**Background**

A food packer runs its own indexing and cutting lines and pays for their repairs. Each axis needs an AC servo motor with a holding brake and shaft position feedback, bolted straight to a gearbox. Some motors ride on moving carriages, in dusty halls that are hosed down.

**Goals**

- 1.35 N m continuous at standstill, 5.5 N m peak and 10,000 rpm, from a 300 V DC bus.
- Hold 1.35 N m with the power off.
- Report absolute position, turns included, after a six-month shutdown. Routine service must not disturb the position reference.
- Warn the drive before the winding overheats.
- 20,000 hours between bearing changes at a mean 4,000 rpm, with 200 N radially at the middle of the shaft end and 70 N pushing into the motor.
- Works cost below €400.

**Constraints**

- Gearbox face: 82 mm square, pilot 50 j6 in a recess 3 mm deep, four M6 screws on a 95 mm circle. Its clamp takes a plain shaft end, 14 k6 x 30.
- At most 240 mm behind the mounting face and 85 mm above the shaft. Axes stand side by side at 95 mm centres.
- Mass below 4.8 kg.
- The existing cables end in M23 plugs, nine-pole for power and twelve-pole for signals, and arrive from the gearbox side. The drives can be set for any common feedback.
- IP65, air up to 40 °C, no cooling water or compressed air.
- 3,000 motors a year. The maker builds motors and has its own machine shop. Its lathes hold 0.017 mm on a diameter, and tooling must pay for itself within two years.

## Design

The gearbox fixes the front of this motor and the torque fixes the middle. What remains is to fit a brake, feedback and connectors behind them within 240 mm, and to keep water out at a shaft that turns at 10,000 rpm.

**Torque and speed from a 300 V bus**

The mounting screws limit the body. An M6 head is 10 mm across and reaches in to 42.5 mm from the axis, so I make the body 81 mm in diameter, which clears the heads by 2 mm. That leaves room for a stator of 70 mm with a 41 mm bore.

I choose a permanent-magnet rotor with six poles. Half a magnet's width, 9 mm, at 0.8 T sends its flux through 5 mm of iron behind the slots: 9 x 0.8 / 5 = 1.4 T. Four poles would raise that to about 2.2 T, and the iron would saturate. Eight would raise the frequency from 500 to 667 Hz, with more iron loss. The sheets are 0.35 mm electrical steel, 171 of them, 59.85 mm in all.

Nine coils of 15 turns give 45 turns a phase. With 0.8 T, that stack and a 20 mm radius, the motor makes about 0.19 N m per ampere: 7 A at standstill and 29 A at peak. At full speed it generates 0.19 x 1,047 / 1.73 = 115 V between lines, and the bus can supply about 212 V. Twice the turns would halve the current but need 230 V, so the drive would have to weaken the field to reach full speed.

At 10,000 rpm each 6.9 g magnet pulls outward with 0.0069 x 0.018 x 1,047² = 136 N. Glue softens with heat, so two layers of resin-soaked glass tape hold the magnets to a 40 mm diameter. The air gap is 0.5 mm. The magnets stand in three rows, each turned a third of a slot from the next, against cogging.

Heat sets the continuous rating. Each coil holds 30 g of copper, so a hot phase has about 0.28 ohm and the winding loses 3 x 7² x 0.28 = 41 W. The open brake adds 9 W. A fan would clog with dust, so the body is smooth. At 105 °C in 40 °C air its 0.053 m² of skin sheds about 0.053 x 12 x 65 = 41 W, and the gearbox must draw off the rest. Skin that hot burns, so a hot-surface sign sits on the sloping back of the connector housing, where neighbours and plugs leave it in view. The machine needs an open guard as well. That is still missing: its openings and fixings have to be worked out on the packer's carriages, and the model doesn't have it. I pot both winding heads out to the tube to carry heat into it.

The class F winding may reach 155 °C. A switch set at that limit would warn too late, and one on a single coil would miss a stall that heats another phase most. Each phase therefore has its own switch on the coil ends, set at 135 °C, and the three are in series. They open between 130 and 140 °C. A fast overload can run ahead of them: stalled at 29 A, one phase may carry the crest of 41 A and lose 41² x 0.28 = 470 W in 90 g of copper, which heats it by 14 °C a second. So the drive's overload limit is set to 7 A, with half a second at 29 A, which adds 7 °C.

**A body that is full of stator**

Long bolts between two end shields would be the simplest frame. With a wall of 5.5 mm, a 4.5 mm hole for an M4 bolt leaves 0.5 mm on each side, so that fails. The body is a tube instead, with the flange screwed to its thick front collar. The stator goes in from the rear, so the tube cannot have a fixed lip there. An aluminium ring shrunk in behind the stator takes the rear shield's screws.

In steel the tube would weigh 1.2 kg more and bring the motor to 5.2 kg, so it is aluminium 6061. It is turned from thick extruded tube in one chucking, which keeps the seats for stator, flange and shield true to each other. The price is in the shrink fit. The stator is 0.1 mm oversize, and aluminium grows 0.07 mm more than steel by 105 °C. A tube bored wide with a small stator can lose its grip. A 3 mm dowel therefore keys the stack: 5.5 N m at 34 mm is about 160 N, or 23 MPa in shear.

The flange is gravity die-cast in A356, since its bearing and seal bores are cut deep into the casting and need sound metal. The rear cover is pressure die-cast in A380. From solid bar it would start as 0.74 kg of aluminium, most of it turned to chips, and the cost aim rules that out. The connector housing is cast for the same reason. Stamping dies suit half a million sheets of each kind a year.

**Bearings, brake and feedback in line**

The side load puts 200 x 174 / 139 = 250 N on the front bearing, a 6202, and 50 N on the rear one, a 6001. The flange goes on after the rotor and hides the front bearing, so a cap there would need screws from outside, through a face that must stay tight. The front ring floats against a 60 N wave spring, and the rear bearing is clamped by a cap on the bench. The rear bearing then carries 70 + 60 = 130 N along the shaft, equal to about 250 N in all. With a 5.1 kN rating that is 8,500 million turns, or 35,000 hours at 4,000 rpm. As the tube outgrows the shaft with heat, the shaft end draws in by 0.1 to 0.2 mm, and the gearbox's input must be free to follow, which the packer has yet to be asked.

A brake in front of the stator would need its leads to pass the stack, and there is no way past. It sits behind instead: a bought spring-applied brake, 58 x 26 mm, rated 1.8 N m, on a keyed steel hub.

For position I weigh an optical encoder against a resolver. The body may reach 105 °C, which leaves optics little margin, while a resolver is only iron and copper. It reads one turn. A ring magnet on the shaft end and a small board count the rest, with a cell for when the power is off. A geared counter needs no cell but costs more and adds wearing parts. The price of my choice is a cell in a hot place. A common lithium cell can burst there, so it must be one rated above 105 °C.

**Leads, water and the way back in**

The leads run over the brake, through notches in ring and shield, up through a window in the cover and forward to the M23 receptacles. These sit on top, facing the gearbox, so the neighbouring axes stay clear. The power leads are folded back so that the receptacle can be drawn 30 mm out and wired in front.

A fluororubber lip seal closes the shaft, O-rings the tube ends and the lid, and a gasket the connector housing. The seal's lip runs at 3.14 x 0.015 x 167 = 7.9 m/s on grease alone.

The shop winds the stator, shrinks it into the tube and pots it there. The rotor, brake and shield go in from the rear as one group, then come flange, cover, connectors, resolver, board and lid. Four screws release the lid for a new cell. The resolver stays clamped meanwhile. No one should open a motor on a live 300 V bus, so a capacitor on the board must keep the count with the drive isolated. With the motor off its gearbox, four M5 screws free the flange for a new seal or front bearing. The brake and rear bearing mean drawing the whole rotor, and a burnt winding means a new tube with its stator.

**Against the brief**

- Standstill torque: to be tested on a gearbox, behind the guard, which is still missing, and between hot neighbours, as it leans on the flange for cooling. Peak torque: to be tested; 29 A is close to the power pins' 30 A.
- 10,000 rpm from 300 V: met on voltage, 115 V of about 212 V; how warm the shaft lip runs at that speed is to be tested. Grease about halves the speed that handbooks allow a rubber lip, so its maker must pass 7.9 m/s or a PTFE lip take its place. The brake's speed limit is to be confirmed.
- Holding: met on rating, 1.8 N m against 1.35, which the brake's maker must confirm at 105 °C.
- Position: missed in part, the rest to be tested. The board is drawn bare, its counting circuit and cell are still to be chosen, and six months on the cell must be proved hot. A new cell leaves the reference alone if the capacitor holds the count; a new seal or bearing means setting it again, since the shaft must leave its clamp. That misses the brief. Will the buyer accept it at such changes? Nor is a resolver with a serial turn count a common feedback: the drives must be shown to take it, or the board must send both in a standard protocol.
- Overheating warning: to be tested. On paper the switches open by 140 °C and a fast overload adds 7, which makes 147 °C of the winding's 155. Heat runs, turning and stalled, must show that no copper is more than 8 °C hotter than its switch, and that the switches stay shut at 1.35 N m.
- Bearings: fatigue life met, 35,000 hours against 20,000; grease life to be tested, once a grease for the heat is chosen and its life worked out.
- Gearbox face and shaft end: met, 82 mm square with a 2.5 mm pilot for the 3 mm recess and an end of 14 k6 x 30; the pilot's fit by sorting. The j6 band is 0.016 mm and the lathe holds 0.017, so a pilot may come out 0.001 mm under j6. Every pilot is gauged, and those under j6 are scrapped.
- Size: met, 216 mm of 240 behind the face, 76 mm of 85 above the shaft, 82 mm wide at 95 mm centres.
- Mass: met, about 4 kg of 4.8.
- Cables: met, both M23 receptacles, of nine and twelve pins, face the gearbox.
- IP65 and 40 °C: to be tested, with the shaft lip as the weak spot. The connector housing's NBR seals, good to about 100 °C, must become fluororubber. How hard the carriages shake must be asked, then tested.
- Cost: not costed, nor is the tooling. Parts and work must be priced against €400, and the dies against what they save on two years' 6,000 motors. The castings, the stamped sheets and the magnet-and-cell counter serve it.

design.py (build123d, millimetres) builds the pieces and their assembly, and ends with product, the parts list, where each made piece names the folder of its shop programs. Its other words: bodies: what moves as one, the first standing still; joins: how the copies of a body hold; joints: a tree, each at 0 in the pose drawn; after: joints that move first; stops: copies that meet at the end of a range; springs: their two ends; cables: drawn only; order: each copy with the way it comes from, and how far; show: about six seconds of the product at work; stands: false if it is held, hung or bolted down; mounted: what a wall, door or bench holds; in_place: wound, tied or threaded where it sits; yearly: how many are made in a year; spec: the ratings, loads, sizes and flows of such a product; drives: what moves each axis; tools: tool points with their payload; tolerances: datums, sizes and fits that matter, by piece. Part 1 of 3:

FILE: design.py
"""AC servo motor: six-pole permanent-magnet rotor, 82 mm flange, 10,000 rpm, 1.35 N m, with holding brake and multiturn resolver.

Round pieces are drawn about Z, which runs from the drive end to the rear; their X is 12 o'clock.
A name that ends in _AT is a station: millimetres behind the flange face. A clock angle runs from 12 o'clock toward the power receptacle.
"""
import math

from build123d import *


# Tightening, in N m: M5 5, M4 2, M3 0.8, synchro clamps 0.3, M2.5 0.4

# Fits, on diameter
PRESS = 0.04  # on the shaft
SHRINK = 0.1  # stator in the tube: 0.03 is left with the tube at 105 C; a dowel and the potting hold it when hotter
RING_SHRINK = 0.06  # shield ring in the tube: both are of one alloy, so heat leaves it whole
TIGHT = 0.015  # brake hub n6 and the fixed bearing's seat K7
HUB_BAND = (-0.003, 0.008)  # n6, from the drawn size of the hub's seat
PLAY = 0.04  # spigots
CENTRING = 0.02  # spigots of flange and rear shield, which centre the rotor: js6 in JS7
K5 = 0.005  # shaft end k6 and bearing seats k5
END_BAND, JOURNAL_BAND = (-0.004, 0.007), (-0.004, 0.004)  # k6 and k5, from the drawn sizes
SLIP = 0.015  # resolver rotor and the floating bearing
FLOAT_BAND = (-0.006, 0.01)  # G6, from the drawn size of the floating bearing's seat
LEAD = 0.5  # lead-in chamfer
BREAK = 0.2  # broken edge
PITCH = {2.5: 0.45, 3: 0.5, 4: 0.7, 5: 0.8}  # ISO metric coarse
CLEAR = {2.5: 2.9, 3: 3.4, 4: 4.5, 5: 5.5}  # clearance holes
SHORT_DRILL = 1.6  # pitches of drilled hole under a thread that must stay blind in a thin wall
CORD, GLAND_W, GLAND_DEPTH = 1.5, 2, 1.2  # O-rings, squeezed by a fifth
RAMP, RAMP_ANGLE = 0.6, 20  # lead-in of a bore that takes an O-ring, which stands 0.3 proud

# Flange: IEC 60072 style, pilot 50 j6, bolt circle 95
FLANGE_W, FLANGE_T, FLANGE_R = 82, 8, 8
FLANGE_DRAFT = 2
AXIS_H = FLANGE_W / 2
PILOT_D, PILOT_H = 50, 2.5
PILOT_BAND = (-0.006, 0.011)  # j6, with 0.001 more on the loose side for the lathe; every pilot is gauged, and those under j6 are scrapped
UNDERCUT_D, UNDERCUT_DEPTH = 54, 0.2  # in the mounting face, round the pilot
MOUNT_PCD, MOUNT_HOLE = 95, 6.6
FACE_PCD, FACE_CBORE, FACE_CBORE_DEPTH = 65, 9, 5.3  # four M5 screws, and between them four M4 jacking holes
STEP_D, STEP_AT, RECESS_D, RECESS_AT, THROAT_D = 35, -1.2, 32, 3.5, 21
SEAL_D, SEAL_W, SEAL_AT = 26, 7, 5  # lip seal DIN 3760 AS: its sprung lip faces the oil or water outside, and grease is packed between its lips
SPIGOT_D, SPIGOT_END_AT, FRONT_GLAND_AT = 55, 16, 11
BOSS_D, BOSS_END_AT = 46, 25

# Bearings: bore, outside, width, inner ring's shoulder
FRONT_BORE, FRONT_OD, FRONT_W, FRONT_RING = 15, 35, 11, 21.4  # 6202 C3, floating
REAR_BORE, REAR_OD, REAR_W, REAR_RING = 12, 28, 8, 17.1  # 6001 C3, both rings clamped
WAVE_AT, WAVE_H, WAVE_OD, WAVE_ID, WAVE_T = 12.5, 1.7, 34.6, 29, 0.4  # 3 high when free, 60 N as fitted
FRONT_BEARING_AT = WAVE_AT + WAVE_H

# Stator: 18 slots, 6 poles
SHEET, SHEETS, STACK_AT = 0.35, 171, 44
STACK_L = SHEET * SHEETS
STACK_END_AT = STACK_AT + STACK_L
STATOR_D, STATOR_BORE = 70, 41
SLOTS, TOOTH_W, SLOT_MOUTH, SLOT_TOP, SLOT_FLOOR = 18, 3.7, 2, 21.3, 30
SLOT_PITCH = 360 / SLOTS
STATOR_KEY_W, STATOR_KEY_DEPTH = 3.1, 1.7  # notch for the dowel, behind a tooth
FILM_T, FILM_PLAY = 0.25, 0.02  # liners and phase papers
CUFF, WEDGE_T, WEDGE_R, WEDGE_LAP = 2, 0.5, 0.3, 2.5  # liners and wedges stand out of the stack by CUFF, and a wedge's legs reach WEDGE_LAP up inside the liner
LINER_TOP = SLOT_TOP + 0.15
LINER_L = STACK_L + 2 * CUFF
COILS, COIL_SPAN, FIRST_SLOT = 9, 3, -60  # lap winding, 15 turns a coil
COIL_END, COIL_NECK, COIL_KNEE, COIL_CROSS = 15.5, 2.5, 8.5, 10.5  # heights of the end turns over the stack
COIL_IN, COIL_MID, COIL_OUT = 24.2, 30, 32.5  # their radii
COIL_END_AT = STACK_END_AT + COIL_END
COIL_GAP, PAPER_ROOM = 4.8, 1  # in degrees: 2 of resin between phases where no paper lies, and from a paper's edge to the coil that it passes
SWITCH_SIZE, SWITCH_CLOCKS, SWITCH_R = (3, 7, 4), (40, 80, 120), 32.1  # thermal switches, one on each phase
SWITCH_CAP_T, SWITCH_CAP_L = 0.5, 6  # its insulating cap
PHASE_D, CONTROL_D, LINK_D, SIGNAL_D = 2, 1.2, 2, 0.8  # leads, over the insulation; a link is the winding's three wires in a sleeve
PHASE_CLOCKS, LANE_R = (-35, -5, 24), 31.7  # where the phase leads leave the coils, to run between brake and tube
LINK_RADII = (24.3, 26.4, 28.5)  # of the wires from coil to coil
LINK_COVER = 0.5  # resin over them
POTTING_L = COIL_END + LINK_D + LINK_COVER

# Rotor
POLES, MAGNET_ROWS, MAGNET_ARC, MAGNET_L = 6, 3, 52, 19.8
SKEW = SLOT_PITCH / MAGNET_ROWS
ROW_SHEETS = SHEETS // MAGNET_ROWS
PIP_W, PIP_H = 2.2, 0.8  # the magnets lie between these
CORE_D, CORE_BORE, CORE_HOLE, CORE_PCD = 33.5, 18, 3, 25.5
GLUE, MAGNET_D, BAND_D, BAND_LAP = 0.05, 39.2, 40, 2
BALANCE_T = 4

# Tube
BODY_D, TUBE_END_AT, REAR_AT = 81, 162.5, 216
COLLAR_END_AT, COIL_ROOM_D, TUBE_RELIEF_D = 25, 68, 70.5
FACE_THREAD = 11  # depth of the M5 threads for the flange
TAIL_D, TAIL_L, REAR_GLAND_AT = 77, 5.5, 164.3  # spigot for the rear cover
SEAM = 0.2  # between tube and rear cover, which bears on the shield
GROOVE_PLAY = 0.1
DOWEL_D, DOWEL_L, DOWEL_HOLE, DOWEL_SUNK, DOWEL_CLOCK = 3, 6, 3.1, 1, 190  # two dowels key the stator and pin the shield ring; bonded, which seals their holes

# Shield ring: shrunk into the tube behind the stator, it takes the rear shield's screws
RING_L, RING_BORE, RING_PCD, RING_THREAD = 12, 59, 65.5, 8
RING_NOTCH_FLOOR, RING_NOTCH_R = 33.3, 3.5  # way for the leads

# Rear shield
SHIELD_AT, SHIELD_D, SHIELD_RIM, SHIELD_BOSS_D, SHIELD_L = 150, 72, 9, 66, 21
SHIELD_BORE, SHIELD_LIP, BRAKE_SEAT = 24, 5, 1
NOTCH_W, NOTCH_FLOOR, NOTCH_R = 16, 25, 4.5  # way for the leads
SCALLOP_W = 7  # room for the heads of its four screws
REAR_PCD = 59
COVER_CLOCKS, STANDOFF_CLOCKS, CLAMP_CLOCKS, BRAKE_CLOCKS = (68, 180, 292), (90, 210, 330), (33, 153, 273), (60, 180, 300)
RIB_CLOCKS = (50, 135, 225, 310)  # of the cover's ribs, the lid's screws and the shield's screws; uneven, so that each fits one way only
FRAME_EARTH_CLOCK, FRAME_EARTH_R = 117, 30
SHIELD_THREAD, BRAKE_THREAD = 8, 10  # depths of its M3 threads
REAR_BEARING_AT = SHIELD_AT + SHIELD_LIP
SHIELD_END_AT = SHIELD_AT + SHIELD_L
RING_AT = SHIELD_AT - RING_L
DOWEL_STATIONS = (STACK_END_AT - 6, RING_AT + RING_L / 2)
CAP_D, CAP_BORE, CAP_T, CAP_PCD, CAP_CLOCKS = 46, 23.5, 3, 36, (0, 120, 240)  # clamps the fixed bearing's outer ring
CAP_PLAY, CAP_NIP = 0.4, 0.2  # the ring stands CAP_NIP proud of its seat
CAP_AT = REAR_BEARING_AT + REAR_W
SPACER_D = 17  # between its inner ring and the resolver rotor

# Brake: 6 x 24 N on two faces at a radius of 18 holds 1.8 N m
BRAKE_D, BRAKE_BORE, BRAKE_L, BRAKE_PCD = 58, 25, 26, 51
PLATE_T, DISC_T, DISC_D, ARMATURE_T, BRAKE_GAP = 3, 3.5, 43, 3.8, 0.2
BRAKE_COIL_ID, BRAKE_COIL_OD, BRAKE_COIL_L, SLEEVE_D = 33, 44, 12, 5.5
SPRINGS, SPRING_D, SPRING_WIRE, SPRING_POCKET, SPRING_CLOCK = 6, 4.5, 0.7, 10, 30  # 14 long when free
BRAKE_END_AT = SHIELD_AT + BRAKE_SEAT
BRAKE_AT = BRAKE_END_AT - BRAKE_L
ARMATURE_AT = BRAKE_AT + PLATE_T + DISC_T
POLE_AT = ARMATURE_AT + ARMATURE_T + BRAKE_GAP
SLEEVE_PLAY, DISC_HOLE = 0.15, 20.15
HUB_AT, HUB_L, HUB_BORE, HUB_D, HUB_COLLAR, HUB_LEAD = 121, 14, 14, 24, 5, 0.8
HUB_FLATS = DISC_HOLE - 0.05  # 0.45 degrees of backlash with the brake closed
FLAT_BAND = 0.015  # each way on each flat, so that the disc slides
KEY_W, KEY_L, KEY_IN_SHAFT, KEY_IN_HUB = 5, 12, 3, 2.3  # DIN 6885 A 5 x 5 x 12

# Feedback
RESOLVER_AT, RESOLVER_D, RESOLVER_BODY_D, RESOLVER_L, RESOLVER_RIM = 168, 52.4, 49, 26, 3.5  # size 21
RESOLVER_BORE, RESOLVER_ROTOR_D, RESOLVER_SEAT = 30, 29.4, 10
RESOLVER_END_AT = RESOLVER_AT + RESOLVER_L
CLAMP_D, CLAMP_T, CLAMP_HEEL_OUT = 9, 3, 1.9
CLAMP_HEEL = RESOLVER_AT + RESOLVER_RIM - SHIELD_END_AT
RESOLVER_HUB_D = 18
TAIL_KEY_W, TAIL_KEY_L, TAIL_KEY_IN_SHAFT, TAIL_KEY_IN_HUB = 2, 8, 1.2, 1  # DIN 6885 B 2 x 2 x 8: clocks resolver rotor and magnet carrier
COUNTER_D, COUNTER_BORE, COUNTER_T = 18, 12, 2.5  # two-pole ring magnet of the turn counter
CARRIER_D, CARRIER_T, CARRIER_RECESS = 20.5, 3, 1.5  # a cup that holds the magnet by its rim
CARRIER_BOSS_D = COUNTER_BORE - 0.6  # the boss grows by 0.02 when hot, and stays clear of the magnet
SINK_D = {3: 6.8, 4: 9}  # for ISO 10642
STANDOFF_L, STANDOFF_AF, STANDOFF_STUD = 30, 5.5, 6
BOARD_AT = SHIELD_END_AT + STANDOFF_L
BOARD_D, BOARD_T, BOARD_EAR, BOARD_HOLE = 54, 1.6, 8, 3.2
WAY, HEADER_OUT, HEADER_DEPTH, HEADER_H, PLUG_OUT = 1.25, 21.5, 4, 4.2, 2  # JST GH, side entry
HARNESS_WAYS, RESOLVER_WAYS = 12, 6

# Shaft: end DIN 748 14 k6 x 30, centre hole DIN 332 DS M5
END_D, END_L, END_CHAMFER = 14, 30, 1
CENTRE_D = 8.5
END_THREAD = 12.5
TRACK_D = FRONT_BORE - 0.04  # the bearing passes over the seal track without scoring it
COLLAR_D, NECK_D, LAND_D, SHAFT_END_AT = 20, 17, 13.9, 195
TAIL_AT = RESOLVER_AT - LEAD  # the spacer stands proud of this shoulder
TAIL_CENTRE_D, TAIL_THREAD = 6, 10
RELIEF_W, RELIEF_DEPTH = 1.5, 0.2  # run-outs for the grinding wheel
CORE_AT, CORE_END_AT = STACK_AT - BALANCE_T, STACK_END_AT + BALANCE_T + LEAD

# Rear cover, and the lid through which board, cell and resolver are reached
COVER_L, COVER_EDGE = REAR_AT - TUBE_END_AT, 1
COVER_SEAT_L, COVER_MOUTH_D, CORE_DRAFT, CAST_R = 6, 75.4, 1, 1.5
RIB_W, RIB_R, FOOT_THREAD = 7, 1, 4.3  # four ribs take the lid's screws and keep the radial holes blind
EAR_W, EAR_T, EAR_IN, EAR_DRAFT = 8, 4, 26.9, 3  # three ears are screwed to the shield
EAR_FACE = SHIELD_END_AT - TUBE_END_AT
LID_T, LID_GLAND, LID_PCD, LID_HOLE, LID_CBORE, LID_CBORE_DEPTH = 6, 1.5, 66, 3.2, 6.8, 4.2
LID_THREAD, PULL_THREAD = 8, 3.2
BONDED_BORE, BONDED_WEB, BONDED_D, BONDED_T, BONDED_LIP = 3.05, 4.1, 6.35, 1.2, 0.15  # bonded seals under the lid's screws
LID_AT = REAR_AT - LID_T
WINDOW_AT, WINDOW_L, WINDOW_W, WINDOW_R = 184.5, 24, 26, 5

# Connector housing: its X runs to the rear from its front face, its Z up from the motor's axis
HOUSING_AT, ROOF_H, ROOF_L, ROOF_W, HOUSING_R = 163, 76, 26, 52, 4
SIDE_LEAN, BACK_LEAN = 8, 20
FOOT_L, FOOT_H, FOOT_CLOCK, FOOT_TIP_CLOCK, FOOT_ROOT_CLOCK = 41.5, 45, 50, 57, 35
FOOT_SCREWS, FOOT_BEVEL = (8.5, 33), 1.2
GASKET_T, GASKET_SQUEEZED, GASKET_CLOCK = 1, 0.8, 44
BED_L, BED_W, BED_RIM = 38.5, 58, 1  # its bed in the saddle, whose rim and feet bear on the cover
GASKET_LIP, GASKET_WINDOW_CLOCK = 1.5, 16  # the gasket overhangs the window and guards the leads
SADDLE_R = BODY_D / 2 + GASKET_SQUEEZED
WALL, FRONT_WALL, DRAFT, SIDE_KNEE, BACK_KNEE = 2.5, 6.5, 1.5, 66, 42
FLUTE_W, FLUTE_DEPTH = 4.4, 3  # cores out the front wall between the receptacles
HEEL_R = 1  # where the back wall meets the saddle
HOUSING_BASE = 25  # height from which its walls are laid out
LUG_T, LUG_H, LUG_TUBE, LUG_OUT, PALM_D, EYE_D, WASHER_D = 0.8, 9, 3.4, 5.5, 5.5, 3.2, 6  # earth lug and its lock washer
WASHER_T = 0.4  # DIN 6798 A, pressed flat and drawn without its teeth

# Receptacles: M23 x 1, flange 25 square, holes 19.8 apart
SOCKET_Y, SOCKET_H = 14, 58
SOCKET_FLANGE, SOCKET_FLANGE_T, SOCKET_FLANGE_R, SOCKET_HOLES = 25, 2.2, 2.5, 19.8
POWER_L, SIGNAL_L = 26, 19.5
SHELL_D, SHELL_NOSE_D, SHELL_THREAD_D, SHELL_BORE, SHELL_NOSE, SHELL_THREAD_L = 20, 21, 23, 17.5, 3, 7.5
SOCKET_BORE, SOCKET_BORE_DEPTH, SOCKET_THREAD = 20, 10, 4
SHELL_TAIL, INSERT_SUNK, PIN_TAIL = 6, 11, 9
PIN_SUNK, THICK_PIN, THIN_PIN = 3, 2, 1
POWER_PIN_R, SIGNAL_PIN_R, SIGNAL_INNER_R = 5.5, 6, 2.3
THICK_PINS = [(POWER_PIN_R, a) for a in (180, 135, 90, 225)]  # U, V, W, earth
THIN_PINS = [(POWER_PIN_R, a) for a in (270, 315, 0, 45)] + [(0, 0)]  # brake pair, thermal pair, spare
SIGNAL_PINS = [(SIGNAL_PIN_R, 40 * k) for k in range(9)] + [(SIGNAL_INNER_R, 60 + 120 * k) for k in range(3)]

# Rating plate, under the rear cover
LABEL_AT, LABEL_L, LABEL_T, LABEL_HALF_ARC = 163, 40, 0.5, 51
RIVET_CLOCKS, RIVET_AT, RIVET_D, RIVET_L, RIVET_HOLE = (135, 225), LABEL_AT + LABEL_L / 2, 2, 4, 2.2

# Hot-surface sign, on the sloping back of the connector housing
SIGN_R, SIGN_T, SIGN_H = 14.5, 0.2, 56

UP = (Align.CENTER, Align.CENTER, Align.MIN)
DOWN = (Align.CENTER, Align.CENTER, Align.MAX)


def tan(degrees):
    return math.tan(math.radians(degrees))


def polar(r, degrees):
    return r * math.cos(math.radians(degrees)), r * math.sin(math.radians(degrees))


def clocked(r, clocks, z=0):
    return [(*polar(r, a), z) for a in clocks]


def facing(r, clocks):
    """Places whose X points away from the axis."""
    return Locations(*[Rot(0, 0, a) * Pos(r, 0) for a in clocks])


def radial(z, clock, r):
    """A place on a round piece whose Z points away from the axis."""
    return Rot(0, 0, clock) * Pos(r, 0, z) * Rot(0, 90, 0)


def section(*outlines):
    """The half section of a round piece, from lists of (diameter, z)."""
    with BuildSketch(Plane.XZ) as half:
        Polygon(*[(d / 2, z) for outline in outlines for d, z in outline], align=None)
    return half.sketch


def band(inside, outside, z, width):
    """The half section of a ring or groove."""
    return section([(inside, z), (outside, z), (outside, z + width), (inside, z + width)])


def drilled(d, depth):
    """Outline of a drilled hole's end, with the drill's point."""
    return [(d, depth), (0, depth + d / 2 / tan(70))]


def drill_depth(m, thread, spare=3):
    return thread + spare * PITCH[m]


def tapped(m, thread, spare=3):
    """A blind tapped hole, down from z = 0."""
    core = m - PITCH[m]
    outline = [(0, 0), (m, 0), (m, thread), (core, thread), *drilled(core, drill_depth(m, thread, spare))]
    with BuildPart() as hole:
        revolve(section([(d, -z) for d, z in outline]), Axis.Z)
    return hole.part


def centre_hole(m, mouth, thread):
    """Outline of a tapped 60 degree centre hole, as (diameter, depth) from its mouth."""
    core = m - PITCH[m]
    return [(mouth, 0), (m, (mouth - m) / 2 / tan(30)), (m, thread), (core, thread), *drilled(core, drill_depth(m, thread))]


def arc_strip(inside, outside, half_angle):
    """A sector of a ring about +X."""
    with BuildSketch() as strip:
        with BuildLine():
            for r in (inside, outside):
                ThreePointArc(polar(r, -half_angle), (r, 0), polar(r, half_angle))
            for a in (-half_angle, half_angle):
                Line(polar(inside, a), polar(outside, a))
        make_face()
    return strip.sketch


# ---------------------------------------------------------------- Flange, tube, shield and cover

FLANGE_PILOT = [(PILOT_D - 2 * LEAD, -PILOT_H), (PILOT_D, LEAD - PILOT_H), (PILOT_D, 0)]
FLANGE_RECESS = [(STEP_D + 2 * BREAK, -PILOT_H), (STEP_D, BREAK - PILOT_H), (STEP_D, STEP_AT), (RECESS_D, STEP_AT), (RECESS_D, RECESS_AT), (THROAT_D, RECESS_AT)]
FLANGE_BOSS = [(BOSS_D - 2 * LEAD, BOSS_END_AT), (BOSS_D, BOSS_END_AT - LEAD), (BOSS_D, SPIGOT_END_AT), (SPIGOT_D - 2 * LEAD, SPIGOT_END_AT),
               (SPIGOT_D - CENTRING, SPIGOT_END_AT - 2 * LEAD), (SPIGOT_D - CENTRING, FLANGE_T)]
FLANGE_BORE = [(FRONT_OD + 2 * LEAD, BOSS_END_AT), (FRONT_OD + SLIP, BOSS_END_AT - 2 * LEAD), (FRONT_OD + SLIP, WAVE_AT), (SEAL_D + LEAD, WAVE_AT),
               (SEAL_D, WAVE_AT - LEAD), (SEAL_D, SEAL_AT), (THROAT_D, SEAL_AT)]
FRONT_GLAND_D = SPIGOT_D - 2 * GLAND_DEPTH
MOUNT_CLOCKS, FACE_CLOCKS = (45, 135, 225, 315), (0, 90, 180, 270)


def make_flange():
    with BuildPart() as flange:
        with BuildSketch(Plane.XY.offset(FLANGE_T)):
            RectangleRounded(FLANGE_W, FLANGE_W, FLANGE_R)
        extrude(amount=-FLANGE_T, taper=FLANGE_DRAFT)
        Hole(PILOT_D / 2)
        revolve(section(FLANGE_PILOT, [(PILOT_D, FLANGE_T)], FLANGE_BOSS[::-1], FLANGE_BORE, FLANGE_RECESS[::-1]), Axis.Z)
        revolve(band(PILOT_D, UNDERCUT_D, 0, UNDERCUT_DEPTH), Axis.Z, mode=Mode.SUBTRACT)
        revolve(band(FRONT_GLAND_D, SPIGOT_D, FRONT_GLAND_AT, GLAND_W), Axis.Z, mode=Mode.SUBTRACT)
        with Locations(*clocked(MOUNT_PCD / 2, MOUNT_CLOCKS)):
            Hole(MOUNT_HOLE / 2)
            Cone(MOUNT_HOLE / 2 + BREAK, MOUNT_HOLE / 2, BREAK, align=UP, mode=Mode.SUBTRACT)
        with Locations(*clocked(FACE_PCD / 2, MOUNT_CLOCKS)):
            Hole(4 / 2)  # M4
        with Locations(*[Pos(p) * Rot(180, 0, 0) for p in clocked(FACE_PCD / 2, FACE_CLOCKS)]):
            CounterBoreHole(CLEAR[5] / 2, FACE_CBORE / 2, FACE_CBORE_DEPTH)
    return flange.part


TAIL_END_AT = TUBE_END_AT + TAIL_L
TUBE_OUTSIDE = [(TAIL_D - 2 * LEAD, TAIL_END_AT), (TAIL_D - PLAY, TAIL_END_AT - 2 * LEAD), (TAIL_D - PLAY, TUBE_END_AT - SEAM),
                (BODY_D - 2 * BREAK, TUBE_END_AT - SEAM), (BODY_D, TUBE_END_AT - SEAM - BREAK), (BODY_D, FLANGE_T)]
STATOR_LEAD = [(TUBE_RELIEF_D, 2), (STATOR_D, LEAD)]  # behind the stack
TUBE_INSIDE = [(SHIELD_D + 2 * LEAD, TAIL_END_AT), (SHIELD_D, TAIL_END_AT - 2 * LEAD), (SHIELD_D, RING_AT), (TUBE_RELIEF_D, RING_AT),
               *[(d, STACK_END_AT + z) for d, z in STATOR_LEAD], (STATOR_D, STACK_AT), (COIL_ROOM_D, STACK_AT),
               (COIL_ROOM_D, COLLAR_END_AT), (SPIGOT_D, COLLAR_END_AT), (SPIGOT_D, FLANGE_T + 3 * LEAD)]
TUBE_MOUTH = (SPIGOT_D + 2 * LEAD, FLANGE_T)
REAR_GLAND_D = TAIL_D - 2 * GLAND_DEPTH


def make_tube():
    with BuildPart() as tube:
        revolve(section(TUBE_OUTSIDE[::-1], TUBE_INSIDE, [TUBE_MOUTH]), Axis.Z)
        revolve(band(REAR_GLAND_D, TAIL_D, REAR_GLAND_AT, GLAND_W), Axis.Z, mode=Mode.SUBTRACT)
        with Locations(*[Pos(p) * Rot(180, 0, 0) for p in clocked(FACE_PCD / 2, FACE_CLOCKS, FLANGE_T)]):
            add(tapped(5, FACE_THREAD), mode=Mode.SUBTRACT)
        with Locations(*[radial(station, DOWEL_CLOCK, BODY_D / 2) for station in DOWEL_STATIONS]):
            Hole(DOWEL_HOLE / 2, DOWEL_SUNK + DOWEL_L)
    return tube.part


RING_D = SHIELD_D + RING_SHRINK
RING_OUTSIDE = [(RING_D - 2 * BREAK, RING_L), (RING_D, RING_L - BREAK), (RING_D, LEAD), (RING_D - LEAD, 0)]
RING_INSIDE = [(RING_BORE + 2 * LEAD, RING_L), (RING_BORE, RING_L - LEAD), (RING_BORE, 0)]
RING_DOWEL_DEPTH = DOWEL_SUNK + DOWEL_L + BREAK - (BODY_D - RING_D) / 2


def make_shield_ring():
    with BuildPart() as ring:
        revolve(section(RING_OUTSIDE, RING_INSIDE[::-1]), Axis.Z)
        with BuildSketch():
            RectangleRounded(RING_NOTCH_FLOOR, NOTCH_W, RING_NOTCH_R, align=(Align.MIN, Align.CENTER))
        extrude(amount=RING_L, mode=Mode.SUBTRACT)
        with Locations(*clocked(RING_PCD / 2, RIB_CLOCKS, RING_L)):
            add(tapped(3, RING_THREAD), mode=Mode.SUBTRACT)
        with Locations(radial(RING_L / 2, DOWEL_CLOCK, RING_D / 2)):
            Hole(DOWEL_HOLE / 2, RING_DOWEL_DEPTH)
    return ring.part


RESOLVER_FLOOR, CAP_FLOOR = RESOLVER_AT - SHIELD_AT, CAP_AT - CAP_NIP - SHIELD_AT
SHIELD_OUTSIDE = [(SHIELD_BOSS_D - 2 * LEAD, SHIELD_L), (SHIELD_BOSS_D, SHIELD_L - LEAD), (SHIELD_BOSS_D, SHIELD_RIM), (SHIELD_D - CENTRING, SHIELD_RIM), (SHIELD_D - CENTRING, LEAD)]
SHIELD_NOSE = (SHIELD_D - CENTRING - LEAD, 0)
SHIELD_INSIDE = [(RESOLVER_D + 2 * LEAD, SHIELD_L), (RESOLVER_D + PLAY, SHIELD_L - LEAD), (RESOLVER_D + PLAY, RESOLVER_FLOOR), (CAP_D + CAP_PLAY, RESOLVER_FLOOR), (CAP_D + CAP_PLAY, CAP_FLOOR),
                 (REAR_OD + LEAD, CAP_FLOOR), (REAR_OD - TIGHT, CAP_FLOOR - LEAD), (REAR_OD - TIGHT, SHIELD_LIP), (SHIELD_BORE, SHIELD_LIP)]
SHIELD_FRONT = [(BRAKE_D + 0.7, 0), (BRAKE_D + GROOVE_PLAY, 0.3), (BRAKE_D + GROOVE_PLAY, BRAKE_SEAT), (SHIELD_BORE, BRAKE_SEAT)]  # centres the brake
SHIELD_REAR_HOLES = clocked(REAR_PCD / 2, sorted((*COVER_CLOCKS, *STANDOFF_CLOCKS, *CLAMP_CLOCKS)), SHIELD_L) + clocked(FRAME_EARTH_R, [FRAME_EARTH_CLOCK], SHIELD_L)


def make_rear_shield():
    with BuildPart() as shield:
        revolve(section([SHIELD_NOSE], SHIELD_OUTSIDE[::-1], SHIELD_INSIDE, SHIELD_FRONT[::-1]), Axis.Z)
        with BuildSketch():
            with Locations((NOTCH_FLOOR, 0)):
                RectangleRounded(SHIELD_D / 2, NOTCH_W, NOTCH_R, align=(Align.MIN, Align.CENTER))
        extrude(amount=SHIELD_L, mode=Mode.SUBTRACT)
        with BuildSketch(Plane.XY.offset(SHIELD_RIM)):
            with facing((RING_PCD - SCALLOP_W) / 2, RIB_CLOCKS):
                SlotOverall(2 * SCALLOP_W, SCALLOP_W, align=(Align.MIN, Align.CENTER))
        extrude(amount=SHIELD_L, mode=Mode.SUBTRACT)
        with Locations(*clocked(RING_PCD / 2, RIB_CLOCKS)):
            Hole(CLEAR[3] / 2)
        with Locations(*SHIELD_REAR_HOLES, *clocked(CAP_PCD / 2, CAP_CLOCKS, CAP_FLOOR)):
            add(tapped(3, SHIELD_THREAD), mode=Mode.SUBTRACT)
        with Locations(*[Pos(p) * Rot(180, 0, 0) for p in clocked(BRAKE_PCD / 2, BRAKE_CLOCKS, BRAKE_SEAT)]):
            add(tapped(3, BRAKE_THREAD), mode=Mode.SUBTRACT)
    return shield.part


def make_bearing_cap():
    with BuildPart() as cap:
        revolve(band(CAP_BORE, CAP_D, 0, CAP_T), Axis.Z)
        with Locations(*clocked(CAP_PCD / 2, CAP_CLOCKS, CAP_T)):
            CounterSinkHole(CLEAR[3] / 2, SINK_D[3] / 2, counter_sink_angle=90)
    return cap.part


SEAT = [(TAIL_D + 2 * RAMP, 0), (TAIL_D, RAMP / tan(RAMP_ANGLE)), (TAIL_D, COVER_SEAT_L)]
COVER_SEAT = [*SEAT, (SHIELD_BOSS_D + 2 * LEAD, COVER_SEAT_L), (SHIELD_BOSS_D + 2 * LEAD, EAR_FACE)]
LID_SEAT = [(d, COVER_L - z) for d, z in SEAT]
LID_RIM = [(TAIL_D - 2 * LEAD, 0), (TAIL_D - PLAY, LEAD), (TAIL_D - PLAY, LID_T - BREAK), (TAIL_D - PLAY - 2 * BREAK, LID_T)]
FOOT_PLACES = [(HOUSING_AT + x, side * FOOT_CLOCK) for side in (1, -1) for x in FOOT_SCREWS]
RIVET_DEPTH = RIVET_L - LABEL_T + 0.5


def cover_room():
    """The cast hollow of the rear cover, which widens toward the lid."""
    with BuildPart() as room:
        Cone(COVER_MOUTH_D / 2 - COVER_L * tan(CORE_DRAFT), COVER_MOUTH_D / 2, COVER_L, align=UP)
        for top, inside, width, clocks, draft in ((COVER_L, (LID_PCD - RIB_W) / 2, RIB_W, RIB_CLOCKS, CORE_DRAFT), (EAR_FACE + EAR_T, EAR_IN, EAR_W, COVER_CLOCKS, EAR_DRAFT)):
            with BuildSketch(Plane.XY.offset(top)):
                with facing(inside, clocks):
                    SlotOverall(3 * width, width, align=(Align.MIN, Align.CENTER))
            extrude(amount=-top, taper=-draft, mode=Mode.SUBTRACT)
        wall = [f for f in room.faces().filter_by(GeomType.CONE) if math.hypot(f.center().X, f.center().Y) > LID_PCD / 2 + 1]
        fillet([e for f in wall for e in f.edges() if 0.1 < e.center().Z < COVER_L - 0.1 and e.geom_type != GeomType.LINE], RIB_R)
    return room.part


def make_rear_cover():
    with BuildPart() as cover:
        Cylinder(BODY_D / 2, COVER_L, align=UP)
        fillet(cover.edges().sort_by(Axis.Z)[-1], COVER_EDGE)
        chamfer(cover.edges().sort_by(Axis.Z)[0], BREAK)
        add(cover_room(), mode=Mode.SUBTRACT)
        for seat in (COVER_SEAT, LID_SEAT):
            revolve(section([(0, seat[0][1])], seat, [(0, seat[-1][1])]), Axis.Z, mode=Mode.SUBTRACT)
        with BuildSketch(Plane.YZ.offset(BODY_D / 2)):
            with Locations((0, WINDOW_AT - TUBE_END_AT)):
                RectangleRounded(WINDOW_W, WINDOW_L, WINDOW_R)
        extrude(amount=-7, mode=Mode.SUBTRACT)
        with Locations(*clocked(REAR_PCD / 2, COVER_CLOCKS)):
            Hole(CLEAR[3] / 2)
        with Locations(*clocked(LID_PCD / 2, RIB_CLOCKS, COVER_L - LID_T)):
            add(tapped(3, LID_THREAD), mode=Mode.SUBTRACT)
        with Locations(*[radial(station - TUBE_END_AT, a, BODY_D / 2) for station, a in FOOT_PLACES]):
            add(tapped(3, FOOT_THREAD, SHORT_DRILL), mode=Mode.SUBTRACT)
        with Locations(*[radial(RIVET_AT - TUBE_END_AT, a, BODY_D / 2) for a in RIVET_CLOCKS]):
            Hole(RIVET_D / 2, RIVET_DEPTH)
    return cover.part


def make_end_lid():
    with BuildPart() as lid:
        revolve(section([(0, 0)], LID_RIM, [(0, LID_T)]), Axis.Z)
        revolve(band(REAR_GLAND_D, TAIL_D, LID_GLAND, GLAND_W), Axis.Z, mode=Mode.SUBTRACT)
        with Locations(*clocked(LID_PCD / 2, RIB_CLOCKS, LID_T)):
            CounterBoreHole(LID_HOLE / 2, LID_CBORE / 2, LID_CBORE_DEPTH)
        with Locations((0, 0, LID_T)):
            add(tapped(4, PULL_THREAD, SHORT_DRILL), mode=Mode.SUBTRACT)  # takes a screw to pull the lid by
    return lid.part


def make_rating_plate():
    with BuildPart() as plate:
        extrude(arc_strip(BODY_D / 2, BODY_D / 2 + LABEL_T, LABEL_HALF_ARC), LABEL_L)
        with Locations(*[radial(LABEL_L / 2, a - 180, BODY_D / 2) for a in RIVET_CLOCKS]):
            Hole(RIVET_HOLE / 2, 2 * LABEL_T)
    return plate.part


# ---------------------------------------------------------------- Connector housing

def half_width(z):
    return ROOF_W / 2 + (ROOF_H - z) * tan(SIDE_LEAN)


def back(z):
    return ROOF_L + (ROOF_H - z) * tan(BACK_LEAN)


def mirrored(points):
    return points + [(-y, z) for y, z in points[::-1]]


def on_foot(clock):
    """(y, z) on the flat top of a foot."""
    return polar(FOOT_H / math.cos(math.radians(clock - FOOT_CLOCK)), clock)[::-1]


SOCKET_SCREWS = [(side * SOCKET_Y + u * SOCKET_HOLES / 2, SOCKET_H + v * SOCKET_HOLES / 2) for side in (-1, 1) for u in (-1, 1) for v in (-1, 1)]


def housing_room():
    """The cast hollow of the connector housing."""
    top, low = ROOF_H - WALL, HOUSING_BASE
    with BuildPart() as room:
        with BuildSketch(Plane.YZ):
            knee = half_width(SIDE_KNEE) - WALL
            Polygon(*mirrored([(knee + (SIDE_KNEE - low) * tan(DRAFT), low), (knee, SIDE_KNEE), (half_width(top) - WALL, top)]), align=None)
        extrude(amount=FOOT_L)
        with BuildSketch(Plane.XZ):
            knee = back(BACK_KNEE) - WALL
            Polygon((FRONT_WALL - (top - low) * tan(DRAFT), low), (knee + (BACK_KNEE - low) * tan(DRAFT), low), (knee, BACK_KNEE), (back(top) - WALL, top), (FRONT_WALL, top), align=None)
        extrude(amount=BODY_D, both=True, mode=Mode.INTERSECT)
        fillet([e for e in room.edges() if e.center().Z == top or e.bounding_box().size.Z > 1], CAST_R)
        with BuildSketch(Plane.XY.offset(low)):
            with Locations((FRONT_WALL, 0)):
                SlotOverall(2 * FLUTE_DEPTH, FLUTE_W)
        extrude(amount=top - low - CAST_R, taper=DRAFT)
    return room.part


def saddle():
    """What lies under the housing: the cover, and the bed of the squeezed gasket."""
    with BuildPart() as under:
        with BuildSketch(Plane.YZ.offset(BED_RIM)):
            Circle(SADDLE_R)
            Rectangle(BED_W, SADDLE_R, align=(Align.CENTER, Align.MIN), mode=Mode.INTERSECT)
        extrude(amount=BED_L)
        Cylinder(BODY_D / 2, 4 * FOOT_L, rotation=(0, 90, 0))
    return under.part


def housing_outside():
    """The hood on its saddle, solid."""
    low = HOUSING_BASE
    with BuildPart() as hood:
        with BuildSketch(Plane.YZ):
            Polygon(*mirrored([(half_width(low), low), (half_width(ROOF_H), ROOF_H)]), align=None)
        extrude(amount=back(low))
        with BuildSketch(Plane.XZ):
            Polygon((0, low), (back(low), low), (ROOF_L, ROOF_H), (0, ROOF_H), align=None)
        extrude(amount=BODY_D, both=True, mode=Mode.INTERSECT)
        fillet([e for e in hood.edges() if e.center().X > 1 and e.center().Z > low + 1], HOUSING_R)
        with BuildSketch(Plane.YZ):
            with BuildLine():
                left_root, left_tip, right_tip, right_root = [on_foot(FOOT_ROOT_CLOCK), on_foot(FOOT_TIP_CLOCK)] + [(-y, z) for y, z in (on_foot(FOOT_TIP_CLOCK), on_foot(FOOT_ROOT_CLOCK))]
                Polyline(left_root, left_tip, (0, 0), right_tip, right_root)
                ThreePointArc(right_root, (0, FOOT_H), left_root)
            make_face()
        extrude(amount=back(low))
        split(bisect_by=Plane((FOOT_L, 0, low), z_dir=(1, 0, tan(DRAFT))), keep=Keep.BOTTOM)
        add(saddle(), mode=Mode.SUBTRACT)
        fillet(hood.edges().sort_by_distance((back(FOOT_H), 0, FOOT_H))[0], HEEL_R)
        chamfer([hood.edges().sort_by_distance((0, *polar(FOOT_H, a)[::-1]))[0] for a in (-FOOT_CLOCK, FOOT_CLOCK)], FOOT_BEVEL)
    return hood.part


def make_connector_housing():
    with BuildPart() as housing:
        add(housing_outside())
        add(housing_room(), mode=Mode.SUBTRACT)
        with Locations(*[Pos(0, side * SOCKET_Y, SOCKET_H) * Rot(0, -90, 0) for side in (-1, 1)]):
            Hole(SOCKET_BORE / 2, SOCKET_BORE_DEPTH)
        with Locations(*[Pos(0, y, z) * Rot(0, -90, 0) for y, z in SOCKET_SCREWS]):
            add(tapped(2.5, SOCKET_THREAD, SHORT_DRILL), mode=Mode.SUBTRACT)
        with Locations(*[Rot(a, 0, 0) * Pos(station - HOUSING_AT, 0, FOOT_H) for station, a in FOOT_PLACES]):
            Hole(CLEAR[3] / 2, FOOT_H - BODY_D / 2 + 1)
    return housing.part


GASKET_AT, GASKET_L = HOUSING_AT + BED_RIM + BREAK, BED_L - 2 * BREAK
GASKET_WINDOW = [WINDOW_AT - GASKET_AT + side * (WINDOW_L / 2 - GASKET_LIP) for side in (-1, 1)]


def make_housing_gasket():
    inside, outside = BODY_D / 2, BODY_D / 2 + GASKET_T
    with BuildPart() as gasket:
        extrude(arc_strip(inside, outside, GASKET_CLOCK), GASKET_L)
        with BuildSketch(Plane.XY.offset(GASKET_WINDOW[0])):
            add(arc_strip(inside - 1, outside + 1, GASKET_WINDOW_CLOCK))
        extrude(amount=GASKET_WINDOW[1] - GASKET_WINDOW[0], mode=Mode.SUBTRACT)
    return gasket.part


def make_hot_sign():
    """A triangle that lies on z = 0 and points toward -X, which is up the wall."""
    with BuildPart() as sign:
        with BuildSketch():
            Polygon(*[polar(SIGN_R, a) for a in (60, 180, 300)], align=None)
        extrude(amount=SIGN_T)
    return sign.part


# ---------------------------------------------------------------- Stator

def slot_half_width(x, inset=0):
    """Half the width of a slot at x from the axis; the teeth are parallel."""
    return x * tan(SLOT_PITCH / 2) - (TOOTH_W / 2 + inset) / math.cos(math.radians(SLOT_PITCH / 2))


SLOT_CENTRE = (SLOT_FLOOR + TOOTH_W / 2) / (1 + math.sin(math.radians(SLOT_PITCH / 2)))
SLOT_R = SLOT_FLOOR - SLOT_CENTRE


def slot(top, inset=0):
    """A slot's outline from top to its round floor, drawn in by inset."""
    x, y = polar(SLOT_R - inset, 90 + SLOT_PITCH / 2)
    with BuildSketch() as outline:
        with BuildLine():
            ThreePointArc((SLOT_CENTRE + x, -y), (SLOT_FLOOR - inset, 0), (SLOT_CENTRE + x, y))
            Polyline((SLOT_CENTRE + x, y), (top, slot_half_width(top, inset)), (top, -slot_half_width(top, inset)), (SLOT_CENTRE + x, -y))
        make_face()
    return outline.sketch


def make_stator_lamination():
    with BuildPart() as lamination:
        with BuildSketch():
            Circle((STATOR_D + SHRINK) / 2)
            Circle(STATOR_BORE / 2, mode=Mode.SUBTRACT)
            with PolarLocations(0, SLOTS):
                add(slot(SLOT_TOP), mode=Mode.SUBTRACT)
            with PolarLocations(SLOT_TOP, SLOTS):
                Rectangle(SLOT_MOUTH, SLOT_MOUTH, mode=Mode.SUBTRACT)
            with facing(STATOR_D / 2, [DOWEL_CLOCK]):
                RectangleRounded(2 * STATOR_KEY_DEPTH, STATOR_KEY_W, BREAK, mode=Mode.SUBTRACT)
        extrude(amount=SHEET)
    return lamination.part


def make_slot_liner():
    with BuildPart() as liner:
        with BuildSketch():
            add(slot(LINER_TOP, FILM_PLAY))
            add(slot(SLOT_TOP, FILM_PLAY + FILM_T), mode=Mode.SUBTRACT)
        extrude(amount=LINER_L)
    return liner.part


LINED = 2 * FILM_PLAY + FILM_T  # from the iron to what lies inside the liner
WEDGE_TOP, WEDGE_TIP = SLOT_TOP + FILM_PLAY, SLOT_TOP + WEDGE_LAP
WEDGE_PATH = [(x, side * slot_half_width(x, LINED + WEDGE_T / 2)) for x, side in ((WEDGE_TIP, -1), (WEDGE_TOP + WEDGE_T / 2, -1), (WEDGE_TOP + WEDGE_T / 2, 1), (WEDGE_TIP, 1))]


def make_slot_wedge():
    """A channel: its back lies on the tooth tips, and its legs lap inside the liner's."""
    with BuildPart() as wedge:
        with BuildSketch():
            with BuildLine():
                FilletPolyline(*WEDGE_PATH, radius=WEDGE_R + WEDGE_T / 2)
            trace(line_width=WEDGE_T)
        extrude(amount=LINER_L)
    return wedge.part


COIL_PITCH, COIL_ARC, COIL_HALF = 360 / COILS, COIL_SPAN * SLOT_PITCH, SLOT_PITCH / 3  # in degrees; COIL_HALF is half a coil side's width
CROSS_START, CROSS_END = COIL_ARC + COIL_HALF + COIL_GAP - COIL_PITCH, COIL_PITCH - COIL_GAP  # where the end turns come back in
PAPER_START, PAPER_STEP, PAPER_END = CROSS_END + PAPER_ROOM, COIL_PITCH + COIL_HALF + PAPER_ROOM, COIL_PITCH + CROSS_START - PAPER_ROOM
PAPER_R, PAPER_FOOT, PAPER_KNEE, PAPER_TOP = COIL_MID - FILM_T, CUFF + BREAK, COIL_KNEE + BREAK, COIL_END + 1


def make_coil():
    """One lap coil. Its end turns run out behind the next coil's side, and back in over the one after."""
    with BuildPart() as coil:
        for clock, height in ((0, COIL_KNEE), (COIL_ARC, COIL_CROSS + 2)):
            with BuildSketch(Plane.XY.rotated((0, 0, clock))):
                add(slot(WEDGE_TIP + GROOVE_PLAY, LINED))
                add(slot(WEDGE_TOP + WEDGE_T + WEDGE_R, LINED + WEDGE_T + FILM_PLAY))
            extrude(amount=STACK_L / 2 + height)
        for start, end, inside, outside, low, high in (
                (-COIL_HALF, COIL_HALF, COIL_IN, COIL_OUT - LEAD, COIL_NECK + LEAD, COIL_KNEE - LEAD),
                (0, CROSS_END - COIL_HALF, COIL_MID, COIL_OUT, COIL_NECK, COIL_END),
                (COIL_PITCH / 2, CROSS_END, COIL_MID + BREAK, COIL_OUT - BREAK, COIL_CROSS, COIL_END - BREAK),
                (CROSS_START + BREAK, CROSS_END - BREAK, COIL_MID - 2, COIL_OUT - LEAD, COIL_CROSS + LEAD, COIL_END - LEAD),
                (CROSS_START, COIL_ARC + COIL_HALF, COIL_IN, PAPER_R, COIL_CROSS, COIL_END)):
            with BuildSketch(Plane.XZ.rotated((0, 0, start))):
                with Locations((inside, STACK_L / 2 + low)):
                    RectangleRounded(outside - inside, high - low, 1, align=Align.MIN)
            revolve(axis=Axis.Z, revolution_arc=end - start)
        mirror(about=Plane.XY)
    return coil.part


def make_rear_phase_paper():
    """It lies where one coil's end turns cross the next one's, and steps over that coil's side; z = 0 is the stack's face."""
    with BuildPart() as paper:
        for start, low in ((PAPER_START, PAPER_KNEE), (PAPER_STEP, PAPER_FOOT)):
            with BuildSketch(Plane.XY.offset(low).rotated((0, 0, (start + PAPER_END) / 2))):
                add(arc_strip(PAPER_R, COIL_MID, (PAPER_END - start) / 2))
            extrude(amount=PAPER_TOP - low)
    return paper.part


def make_front_phase_paper():
    with BuildPart() as paper:
        add(make_rear_phase_paper())
        mirror(about=Plane.XY, mode=Mode.REPLACE)
    return paper.part


def switch_block(grown, length):
    with BuildPart() as block:
        with BuildSketch():
            RectangleRounded(SWITCH_SIZE[0] + 2 * grown, SWITCH_SIZE[1] + 2 * grown, 1 + grown)
        extrude(amount=length)
    return block.part


def make_switch_cap():
    with BuildPart() as cap:
        add(switch_block(SWITCH_CAP_T, SWITCH_CAP_L))
        with Locations((0, 0, SWITCH_CAP_T)):
            add(switch_block(0, SWITCH_CAP_L), mode=Mode.SUBTRACT)
    return cap.part


SLOT_CLOCKS = [k * SLOT_PITCH for k in range(SLOTS)]
COIL_CLOCKS = [FIRST_SLOT + k * COIL_PITCH for k in range(COILS)]


def potting(outside, links):
    """Resin cast round a mandrel, from the stack's face (z = 0) over the end turns and out to the tube. links: the radii at which wires lie on the turns."""
    with BuildPart() as resin:
        revolve(section([(STATOR_BORE, POTTING_L), (STATOR_BORE, 0)], outside), Axis.Z)
        with BuildSketch():
            with PolarLocations(0, SLOTS):
                add(slot(SLOT_TOP))
        extrude(amount=CUFF, mode=Mode.SUBTRACT)
        with Locations(*[Rot(0, 0, a) * Pos(0, 0, -STACK_L / 2) for a in COIL_CLOCKS]):
            add(make_coil(), mode=Mode.SUBTRACT)
        with facing(0, COIL_CLOCKS):
            add(make_rear_phase_paper(), mode=Mode.SUBTRACT)
        revolve(band(2 * min(links) - LINK_D - BREAK, 2 * max(links) + LINK_D + BREAK, COIL_END - BREAK, LINK_D + 1.5 * BREAK), Axis.Z, mode=Mode.SUBTRACT)
    return resin.part


def make_front_potting():
    """It runs up to the tube's collar, whose bore a step of the mandrel shuts."""
    collar = STACK_AT - COLLAR_END_AT
    with BuildPart() as resin:
        add(potting([(COIL_ROOM_D, 0), (COIL_ROOM_D, collar), (SPIGOT_D, collar), (SPIGOT_D, POTTING_L)], LINK_RADII[1:2]))
        mirror(about=Plane.XY, mode=Mode.REPLACE)
    return resin.part


def make_rear_potting():
    with BuildPart() as resin:
        add(potting([(STATOR_D, 0), *STATOR_LEAD[::-1], (TUBE_RELIEF_D, POTTING_L)], LINK_RADII))
        with Locations(*clocked(LANE_R, PHASE_CLOCKS, COIL_END - 1)):
            Cylinder(PHASE_D / 2 + GROOVE_PLAY, POTTING_L, align=UP, mode=Mode.SUBTRACT)
        with Locations(*[Rot(0, 0, a) * Pos(SWITCH_R, 0, COIL_END) for a in SWITCH_CLOCKS]):
            add(switch_block(SWITCH_CAP_T, SWITCH_CAP_L), mode=Mode.SUBTRACT)
    return resin.part


# ---------------------------------------------------------------- Rotor

FRONT_SHOULDER_AT = FRONT_BEARING_AT + FRONT_W
SHAFT_FRONT = [(END_D - 2 * END_CHAMFER, -END_L), (END_D + K5, END_CHAMFER - END_L), (END_D + K5, 0), (FRONT_BORE - LEAD, 0), (TRACK_D, 2 * LEAD), (TRACK_D, WAVE_AT),
               (FRONT_BORE + K5, FRONT_BEARING_AT), (FRONT_BORE + K5, FRONT_SHOULDER_AT), (COLLAR_D - 2 * BREAK, FRONT_SHOULDER_AT), (COLLAR_D, FRONT_SHOULDER_AT + BREAK), (COLLAR_D, CORE_AT)]

SHAFT_REAR = [(RESOLVER_SEAT - 2 * LEAD, SHAFT_END_AT), (RESOLVER_SEAT - SLIP, SHAFT_END_AT - LEAD), (RESOLVER_SEAT - SLIP, TAIL_AT),
              (REAR_BORE - LEAD, TAIL_AT), (REAR_BORE + K5, TAIL_AT - 2 * LEAD), (REAR_BORE + K5, REAR_BEARING_AT), (LAND_D, REAR_BEARING_AT), (LAND_D, HUB_AT + HUB_L + 2 * LEAD),
              (HUB_BORE + TIGHT, HUB_AT + HUB_L), (HUB_BORE + TIGHT, HUB_AT), (NECK_D, HUB_AT), (NECK_D, CORE_END_AT + 2),
              (CORE_BORE + PRESS, CORE_END_AT), (CORE_BORE + PRESS, CORE_AT)]
FRONT_RELIEFS = [(END_D, -RELIEF_W), (FRONT_BORE, FRONT_SHOULDER_AT - RELIEF_W)]
REAR_RELIEFS = [(RESOLVER_SEAT, TAIL_AT), (REAR_BORE, REAR_BEARING_AT), (HUB_BORE, HUB_AT), (CORE_BORE, CORE_AT)]
KEY_AT, KEY_FLOOR = HUB_AT + HUB_L / 2 + LEAD, HUB_BORE / 2 - KEY_IN_SHAFT
TAIL_KEY_AT, TAIL_KEY_FLOOR = SHAFT_END_AT - TAIL_KEY_L, RESOLVER_SEAT / 2 - TAIL_KEY_IN_SHAFT


def make_shaft():
    front_centre = [(d, depth - END_L) for d, depth in centre_hole(5, CENTRE_D, END_THREAD)]
    rear_centre = [(d, SHAFT_END_AT - depth) for d, depth in centre_hole(4, TAIL_CENTRE_D, TAIL_THREAD)]
    with BuildPart() as shaft:
        revolve(section(front_centre[::-1], SHAFT_FRONT, SHAFT_REAR[::-1], rear_centre), Axis.Z)
        for d, z in FRONT_RELIEFS + REAR_RELIEFS:
            revolve(band(d - 2 * RELIEF_DEPTH, COLLAR_D, z, RELIEF_W), Axis.Z, mode=Mode.SUBTRACT)
        with BuildSketch(Plane.YZ.offset(KEY_FLOOR)):
            with Locations((0, KEY_AT)):
                SlotOverall(KEY_L, KEY_W, rotation=90)
        extrude(amount=KEY_W, mode=Mode.SUBTRACT)
        with BuildSketch(Plane.YZ.offset(TAIL_KEY_FLOOR)):
            with Locations((0, SHAFT_END_AT)):
                SlotCenterToCenter(2 * TAIL_KEY_L, TAIL_KEY_W, rotation=90)
        extrude(amount=TAIL_KEY_W, mode=Mode.SUBTRACT)
    return shaft.part


POLE_PITCH = 360 / POLES
ROW_SKEWS = [(row - (MAGNET_ROWS - 1) / 2) * SKEW for row in range(MAGNET_ROWS)]
CORE_HOLE_CLOCKS = [k * POLE_PITCH - ROW_SKEWS[k % MAGNET_ROWS] for k in range(POLES)]  # each row goes on the two stacking pins by another pair, which sets the skew
ROW_CLOCKS = [-a for a in CORE_HOLE_CLOCKS[:MAGNET_ROWS]]


def make_rotor_lamination():
    with BuildPart() as lamination:
        with BuildSketch():
            Circle(CORE_D / 2)
            with PolarLocations(CORE_D / 2, POLES, POLE_PITCH / 2):
                RectangleRounded(2 * PIP_H, PIP_W, BREAK)
            Circle(CORE_BORE / 2, mode=Mode.SUBTRACT)
            with facing(CORE_PCD / 2, CORE_HOLE_CLOCKS):
                Circle(CORE_HOLE / 2, mode=Mode.SUBTRACT)
        extrude(amount=SHEET)
    return lamination.part


def bush(bore, outside, length, edge):
    with BuildPart() as ring:
        revolve(band(bore, outside, 0, length), Axis.Z)
        if edge:
            chamfer(ring.edges().filter_by(GeomType.CIRCLE), edge)
    return ring.part


def make_balance_ring():
    return bush(CORE_BORE, MAGNET_D, BALANCE_T, LEAD)


def make_magnet():
    with BuildPart() as magnet:
        extrude(arc_strip(CORE_D / 2 + GLUE, MAGNET_D / 2, MAGNET_ARC / 2), MAGNET_L / 2, both=True)
    return magnet.part


HUB_OUTSIDE = [(HUB_D - 2 * HUB_LEAD, HUB_L), (HUB_D, HUB_L - HUB_LEAD), (HUB_D, LEAD), (HUB_D - 2 * LEAD, 0)]
HUB_INSIDE = [(HUB_BORE + 2 * LEAD, HUB_L), (HUB_BORE, HUB_L - LEAD), (HUB_BORE, LEAD), (HUB_BORE + 2 * LEAD, 0)]


def make_brake_hub():
    """Four flats drive the disc; each ends in a lead-in."""
    with BuildPart() as hub:
        revolve(section(HUB_OUTSIDE, HUB_INSIDE[::-1]), Axis.Z)
        with BuildSketch(*[Plane.XZ.rotated((0, 0, a)) for a in MOUNT_CLOCKS]):
            Polygon((HUB_D, HUB_COLLAR), (HUB_D, HUB_L), (HUB_FLATS / 2 - HUB_LEAD, HUB_L), (HUB_FLATS / 2, HUB_L - HUB_LEAD), (HUB_FLATS / 2, HUB_COLLAR), align=None)
        extrude(amount=HUB_D / 2, both=True, mode=Mode.SUBTRACT)
        Box(HUB_BORE / 2 + KEY_IN_HUB, KEY_W, HUB_L, align=(Align.MIN, Align.CENTER, Align.MIN), mode=Mode.SUBTRACT)
    return hub.part


SPACER_BORE, SPACER_L = REAR_BORE + GROOVE_PLAY, RESOLVER_AT - CAP_AT


def make_bearing_spacer():
    return bush(SPACER_BORE, SPACER_D, SPACER_L, BREAK)


CARRIER_L, CARRIER_POCKET_D = CARRIER_T + COUNTER_T, COUNTER_D + 2 * GLUE
CARRIER_OUTSIDE = [(CARRIER_D - 2 * BREAK, CARRIER_L), (CARRIER_D, CARRIER_L - BREAK), (CARRIER_D, 0)]
CARRIER_SEAT = [(RESOLVER_SEAT + LEAD, 0), (RESOLVER_SEAT + PLAY, BREAK), (RESOLVER_SEAT + PLAY, CARRIER_RECESS), (CLEAR[4], CARRIER_RECESS)]
CARRIER_SLOT_W, CARRIER_SLOT_END, CARRIER_SLOT_DEPTH = TAIL_KEY_W + GLUE, 7, 1.2  # takes the end of the key


def make_magnet_carrier():
    with BuildPart() as carrier:
        revolve(section(CARRIER_OUTSIDE, CARRIER_SEAT, [(CLEAR[4], CARRIER_L)]), Axis.Z)
        revolve(band(CARRIER_BOSS_D, CARRIER_POCKET_D, CARRIER_T, COUNTER_T), Axis.Z, mode=Mode.SUBTRACT)
        with BuildSketch():
            SlotOverall(CARRIER_SLOT_END, CARRIER_SLOT_W, align=(Align.MIN, Align.CENTER))
        extrude(amount=CARRIER_SLOT_DEPTH, mode=Mode.SUBTRACT)
        with Locations((0, 0, CARRIER_L)):
            CounterSinkHole(CLEAR[4] / 2, SINK_D[4] / 2, counter_sink_angle=90)
    return carrier.part


# ---------------------------------------------------------------- Feedback board

def board_outline():
    with BuildSketch() as outline:
        Circle(BOARD_D / 2)
        with Locations(*[Rot(0, 0, a) for a in STANDOFF_CLOCKS]):
            SlotOverall((REAR_PCD + BOARD_EAR) / 2, BOARD_EAR, align=(Align.MIN, Align.CENTER))
        fillet([v for v in outline.vertices() if abs(math.hypot(v.X, v.Y) - BOARD_D / 2) < 0.01 and abs(v.Y) > 0.01], 1)
    return outline.sketch


def make_feedback_board():
    with BuildPart() as board:
        extrude(board_outline(), BOARD_T)
        with Locations(*clocked(REAR_PCD / 2, STANDOFF_CLOCKS)):
            Hole(BOARD_HOLE / 2)
    return board.part


# ---------------------------------------------------------------- Bought: brake, resolver, receptacles

def make_brake_magnet():
    """Its pole faces lie on z = 0; three sleeves carry the counterplate and guide the armature."""
    with BuildPart() as magnet:
        revolve(band(BRAKE_BORE, BRAKE_D, 0, BRAKE_END_AT - POLE_AT), Axis.Z)
        revolve(band(BRAKE_COIL_ID, BRAKE_COIL_OD, 0, BRAKE_COIL_L), Axis.Z, mode=Mode.SUBTRACT)
        with PolarLocations(BRAKE_PCD / 2, SPRINGS, SPRING_CLOCK):
            Hole(SPRING_D / 2 + 0.15, SPRING_POCKET)
        with Locations(*clocked(BRAKE_PCD / 2, BRAKE_CLOCKS)):
            Cylinder(SLEEVE_D / 2, DISC_T + ARMATURE_T + BRAKE_GAP, align=DOWN)
            Hole(CLEAR[3] / 2)
    return magnet.part


def brake_ring(thickness, hole):
    with BuildPart() as ring:
        revolve(band(BRAKE_BORE, BRAKE_D, 0, thickness), Axis.Z)
        with Locations(*clocked(BRAKE_PCD / 2, BRAKE_CLOCKS)):
            Hole(hole / 2)
    return ring.part


def make_brake_disc():
    with BuildPart() as disc:
        with BuildSketch():
            Circle(DISC_D / 2)
            RectangleRounded(DISC_HOLE, DISC_HOLE, 3, rotation=45, mode=Mode.SUBTRACT)
        extrude(amount=DISC_T)
        chamfer(disc.faces().sort_by(Axis.Z)[0].inner_wires()[0].edges(), LEAD)
    return disc.part


def make_resolver_stator():
    """Rotary transformer in front, sine and cosine windings behind."""
    with BuildPart() as stator:
        revolve(band(RESOLVER_BORE, RESOLVER_BODY_D, 0, RESOLVER_L), Axis.Z)
        revolve(band(RESOLVER_BORE, RESOLVER_D, 0, RESOLVER_RIM), Axis.Z)
        for z, width in ((9, 5), (21, 5)):
            revolve(band(RESOLVER_BORE, RESOLVER_BORE + 3, z, width), Axis.Z, mode=Mode.SUBTRACT)
    return stator.part
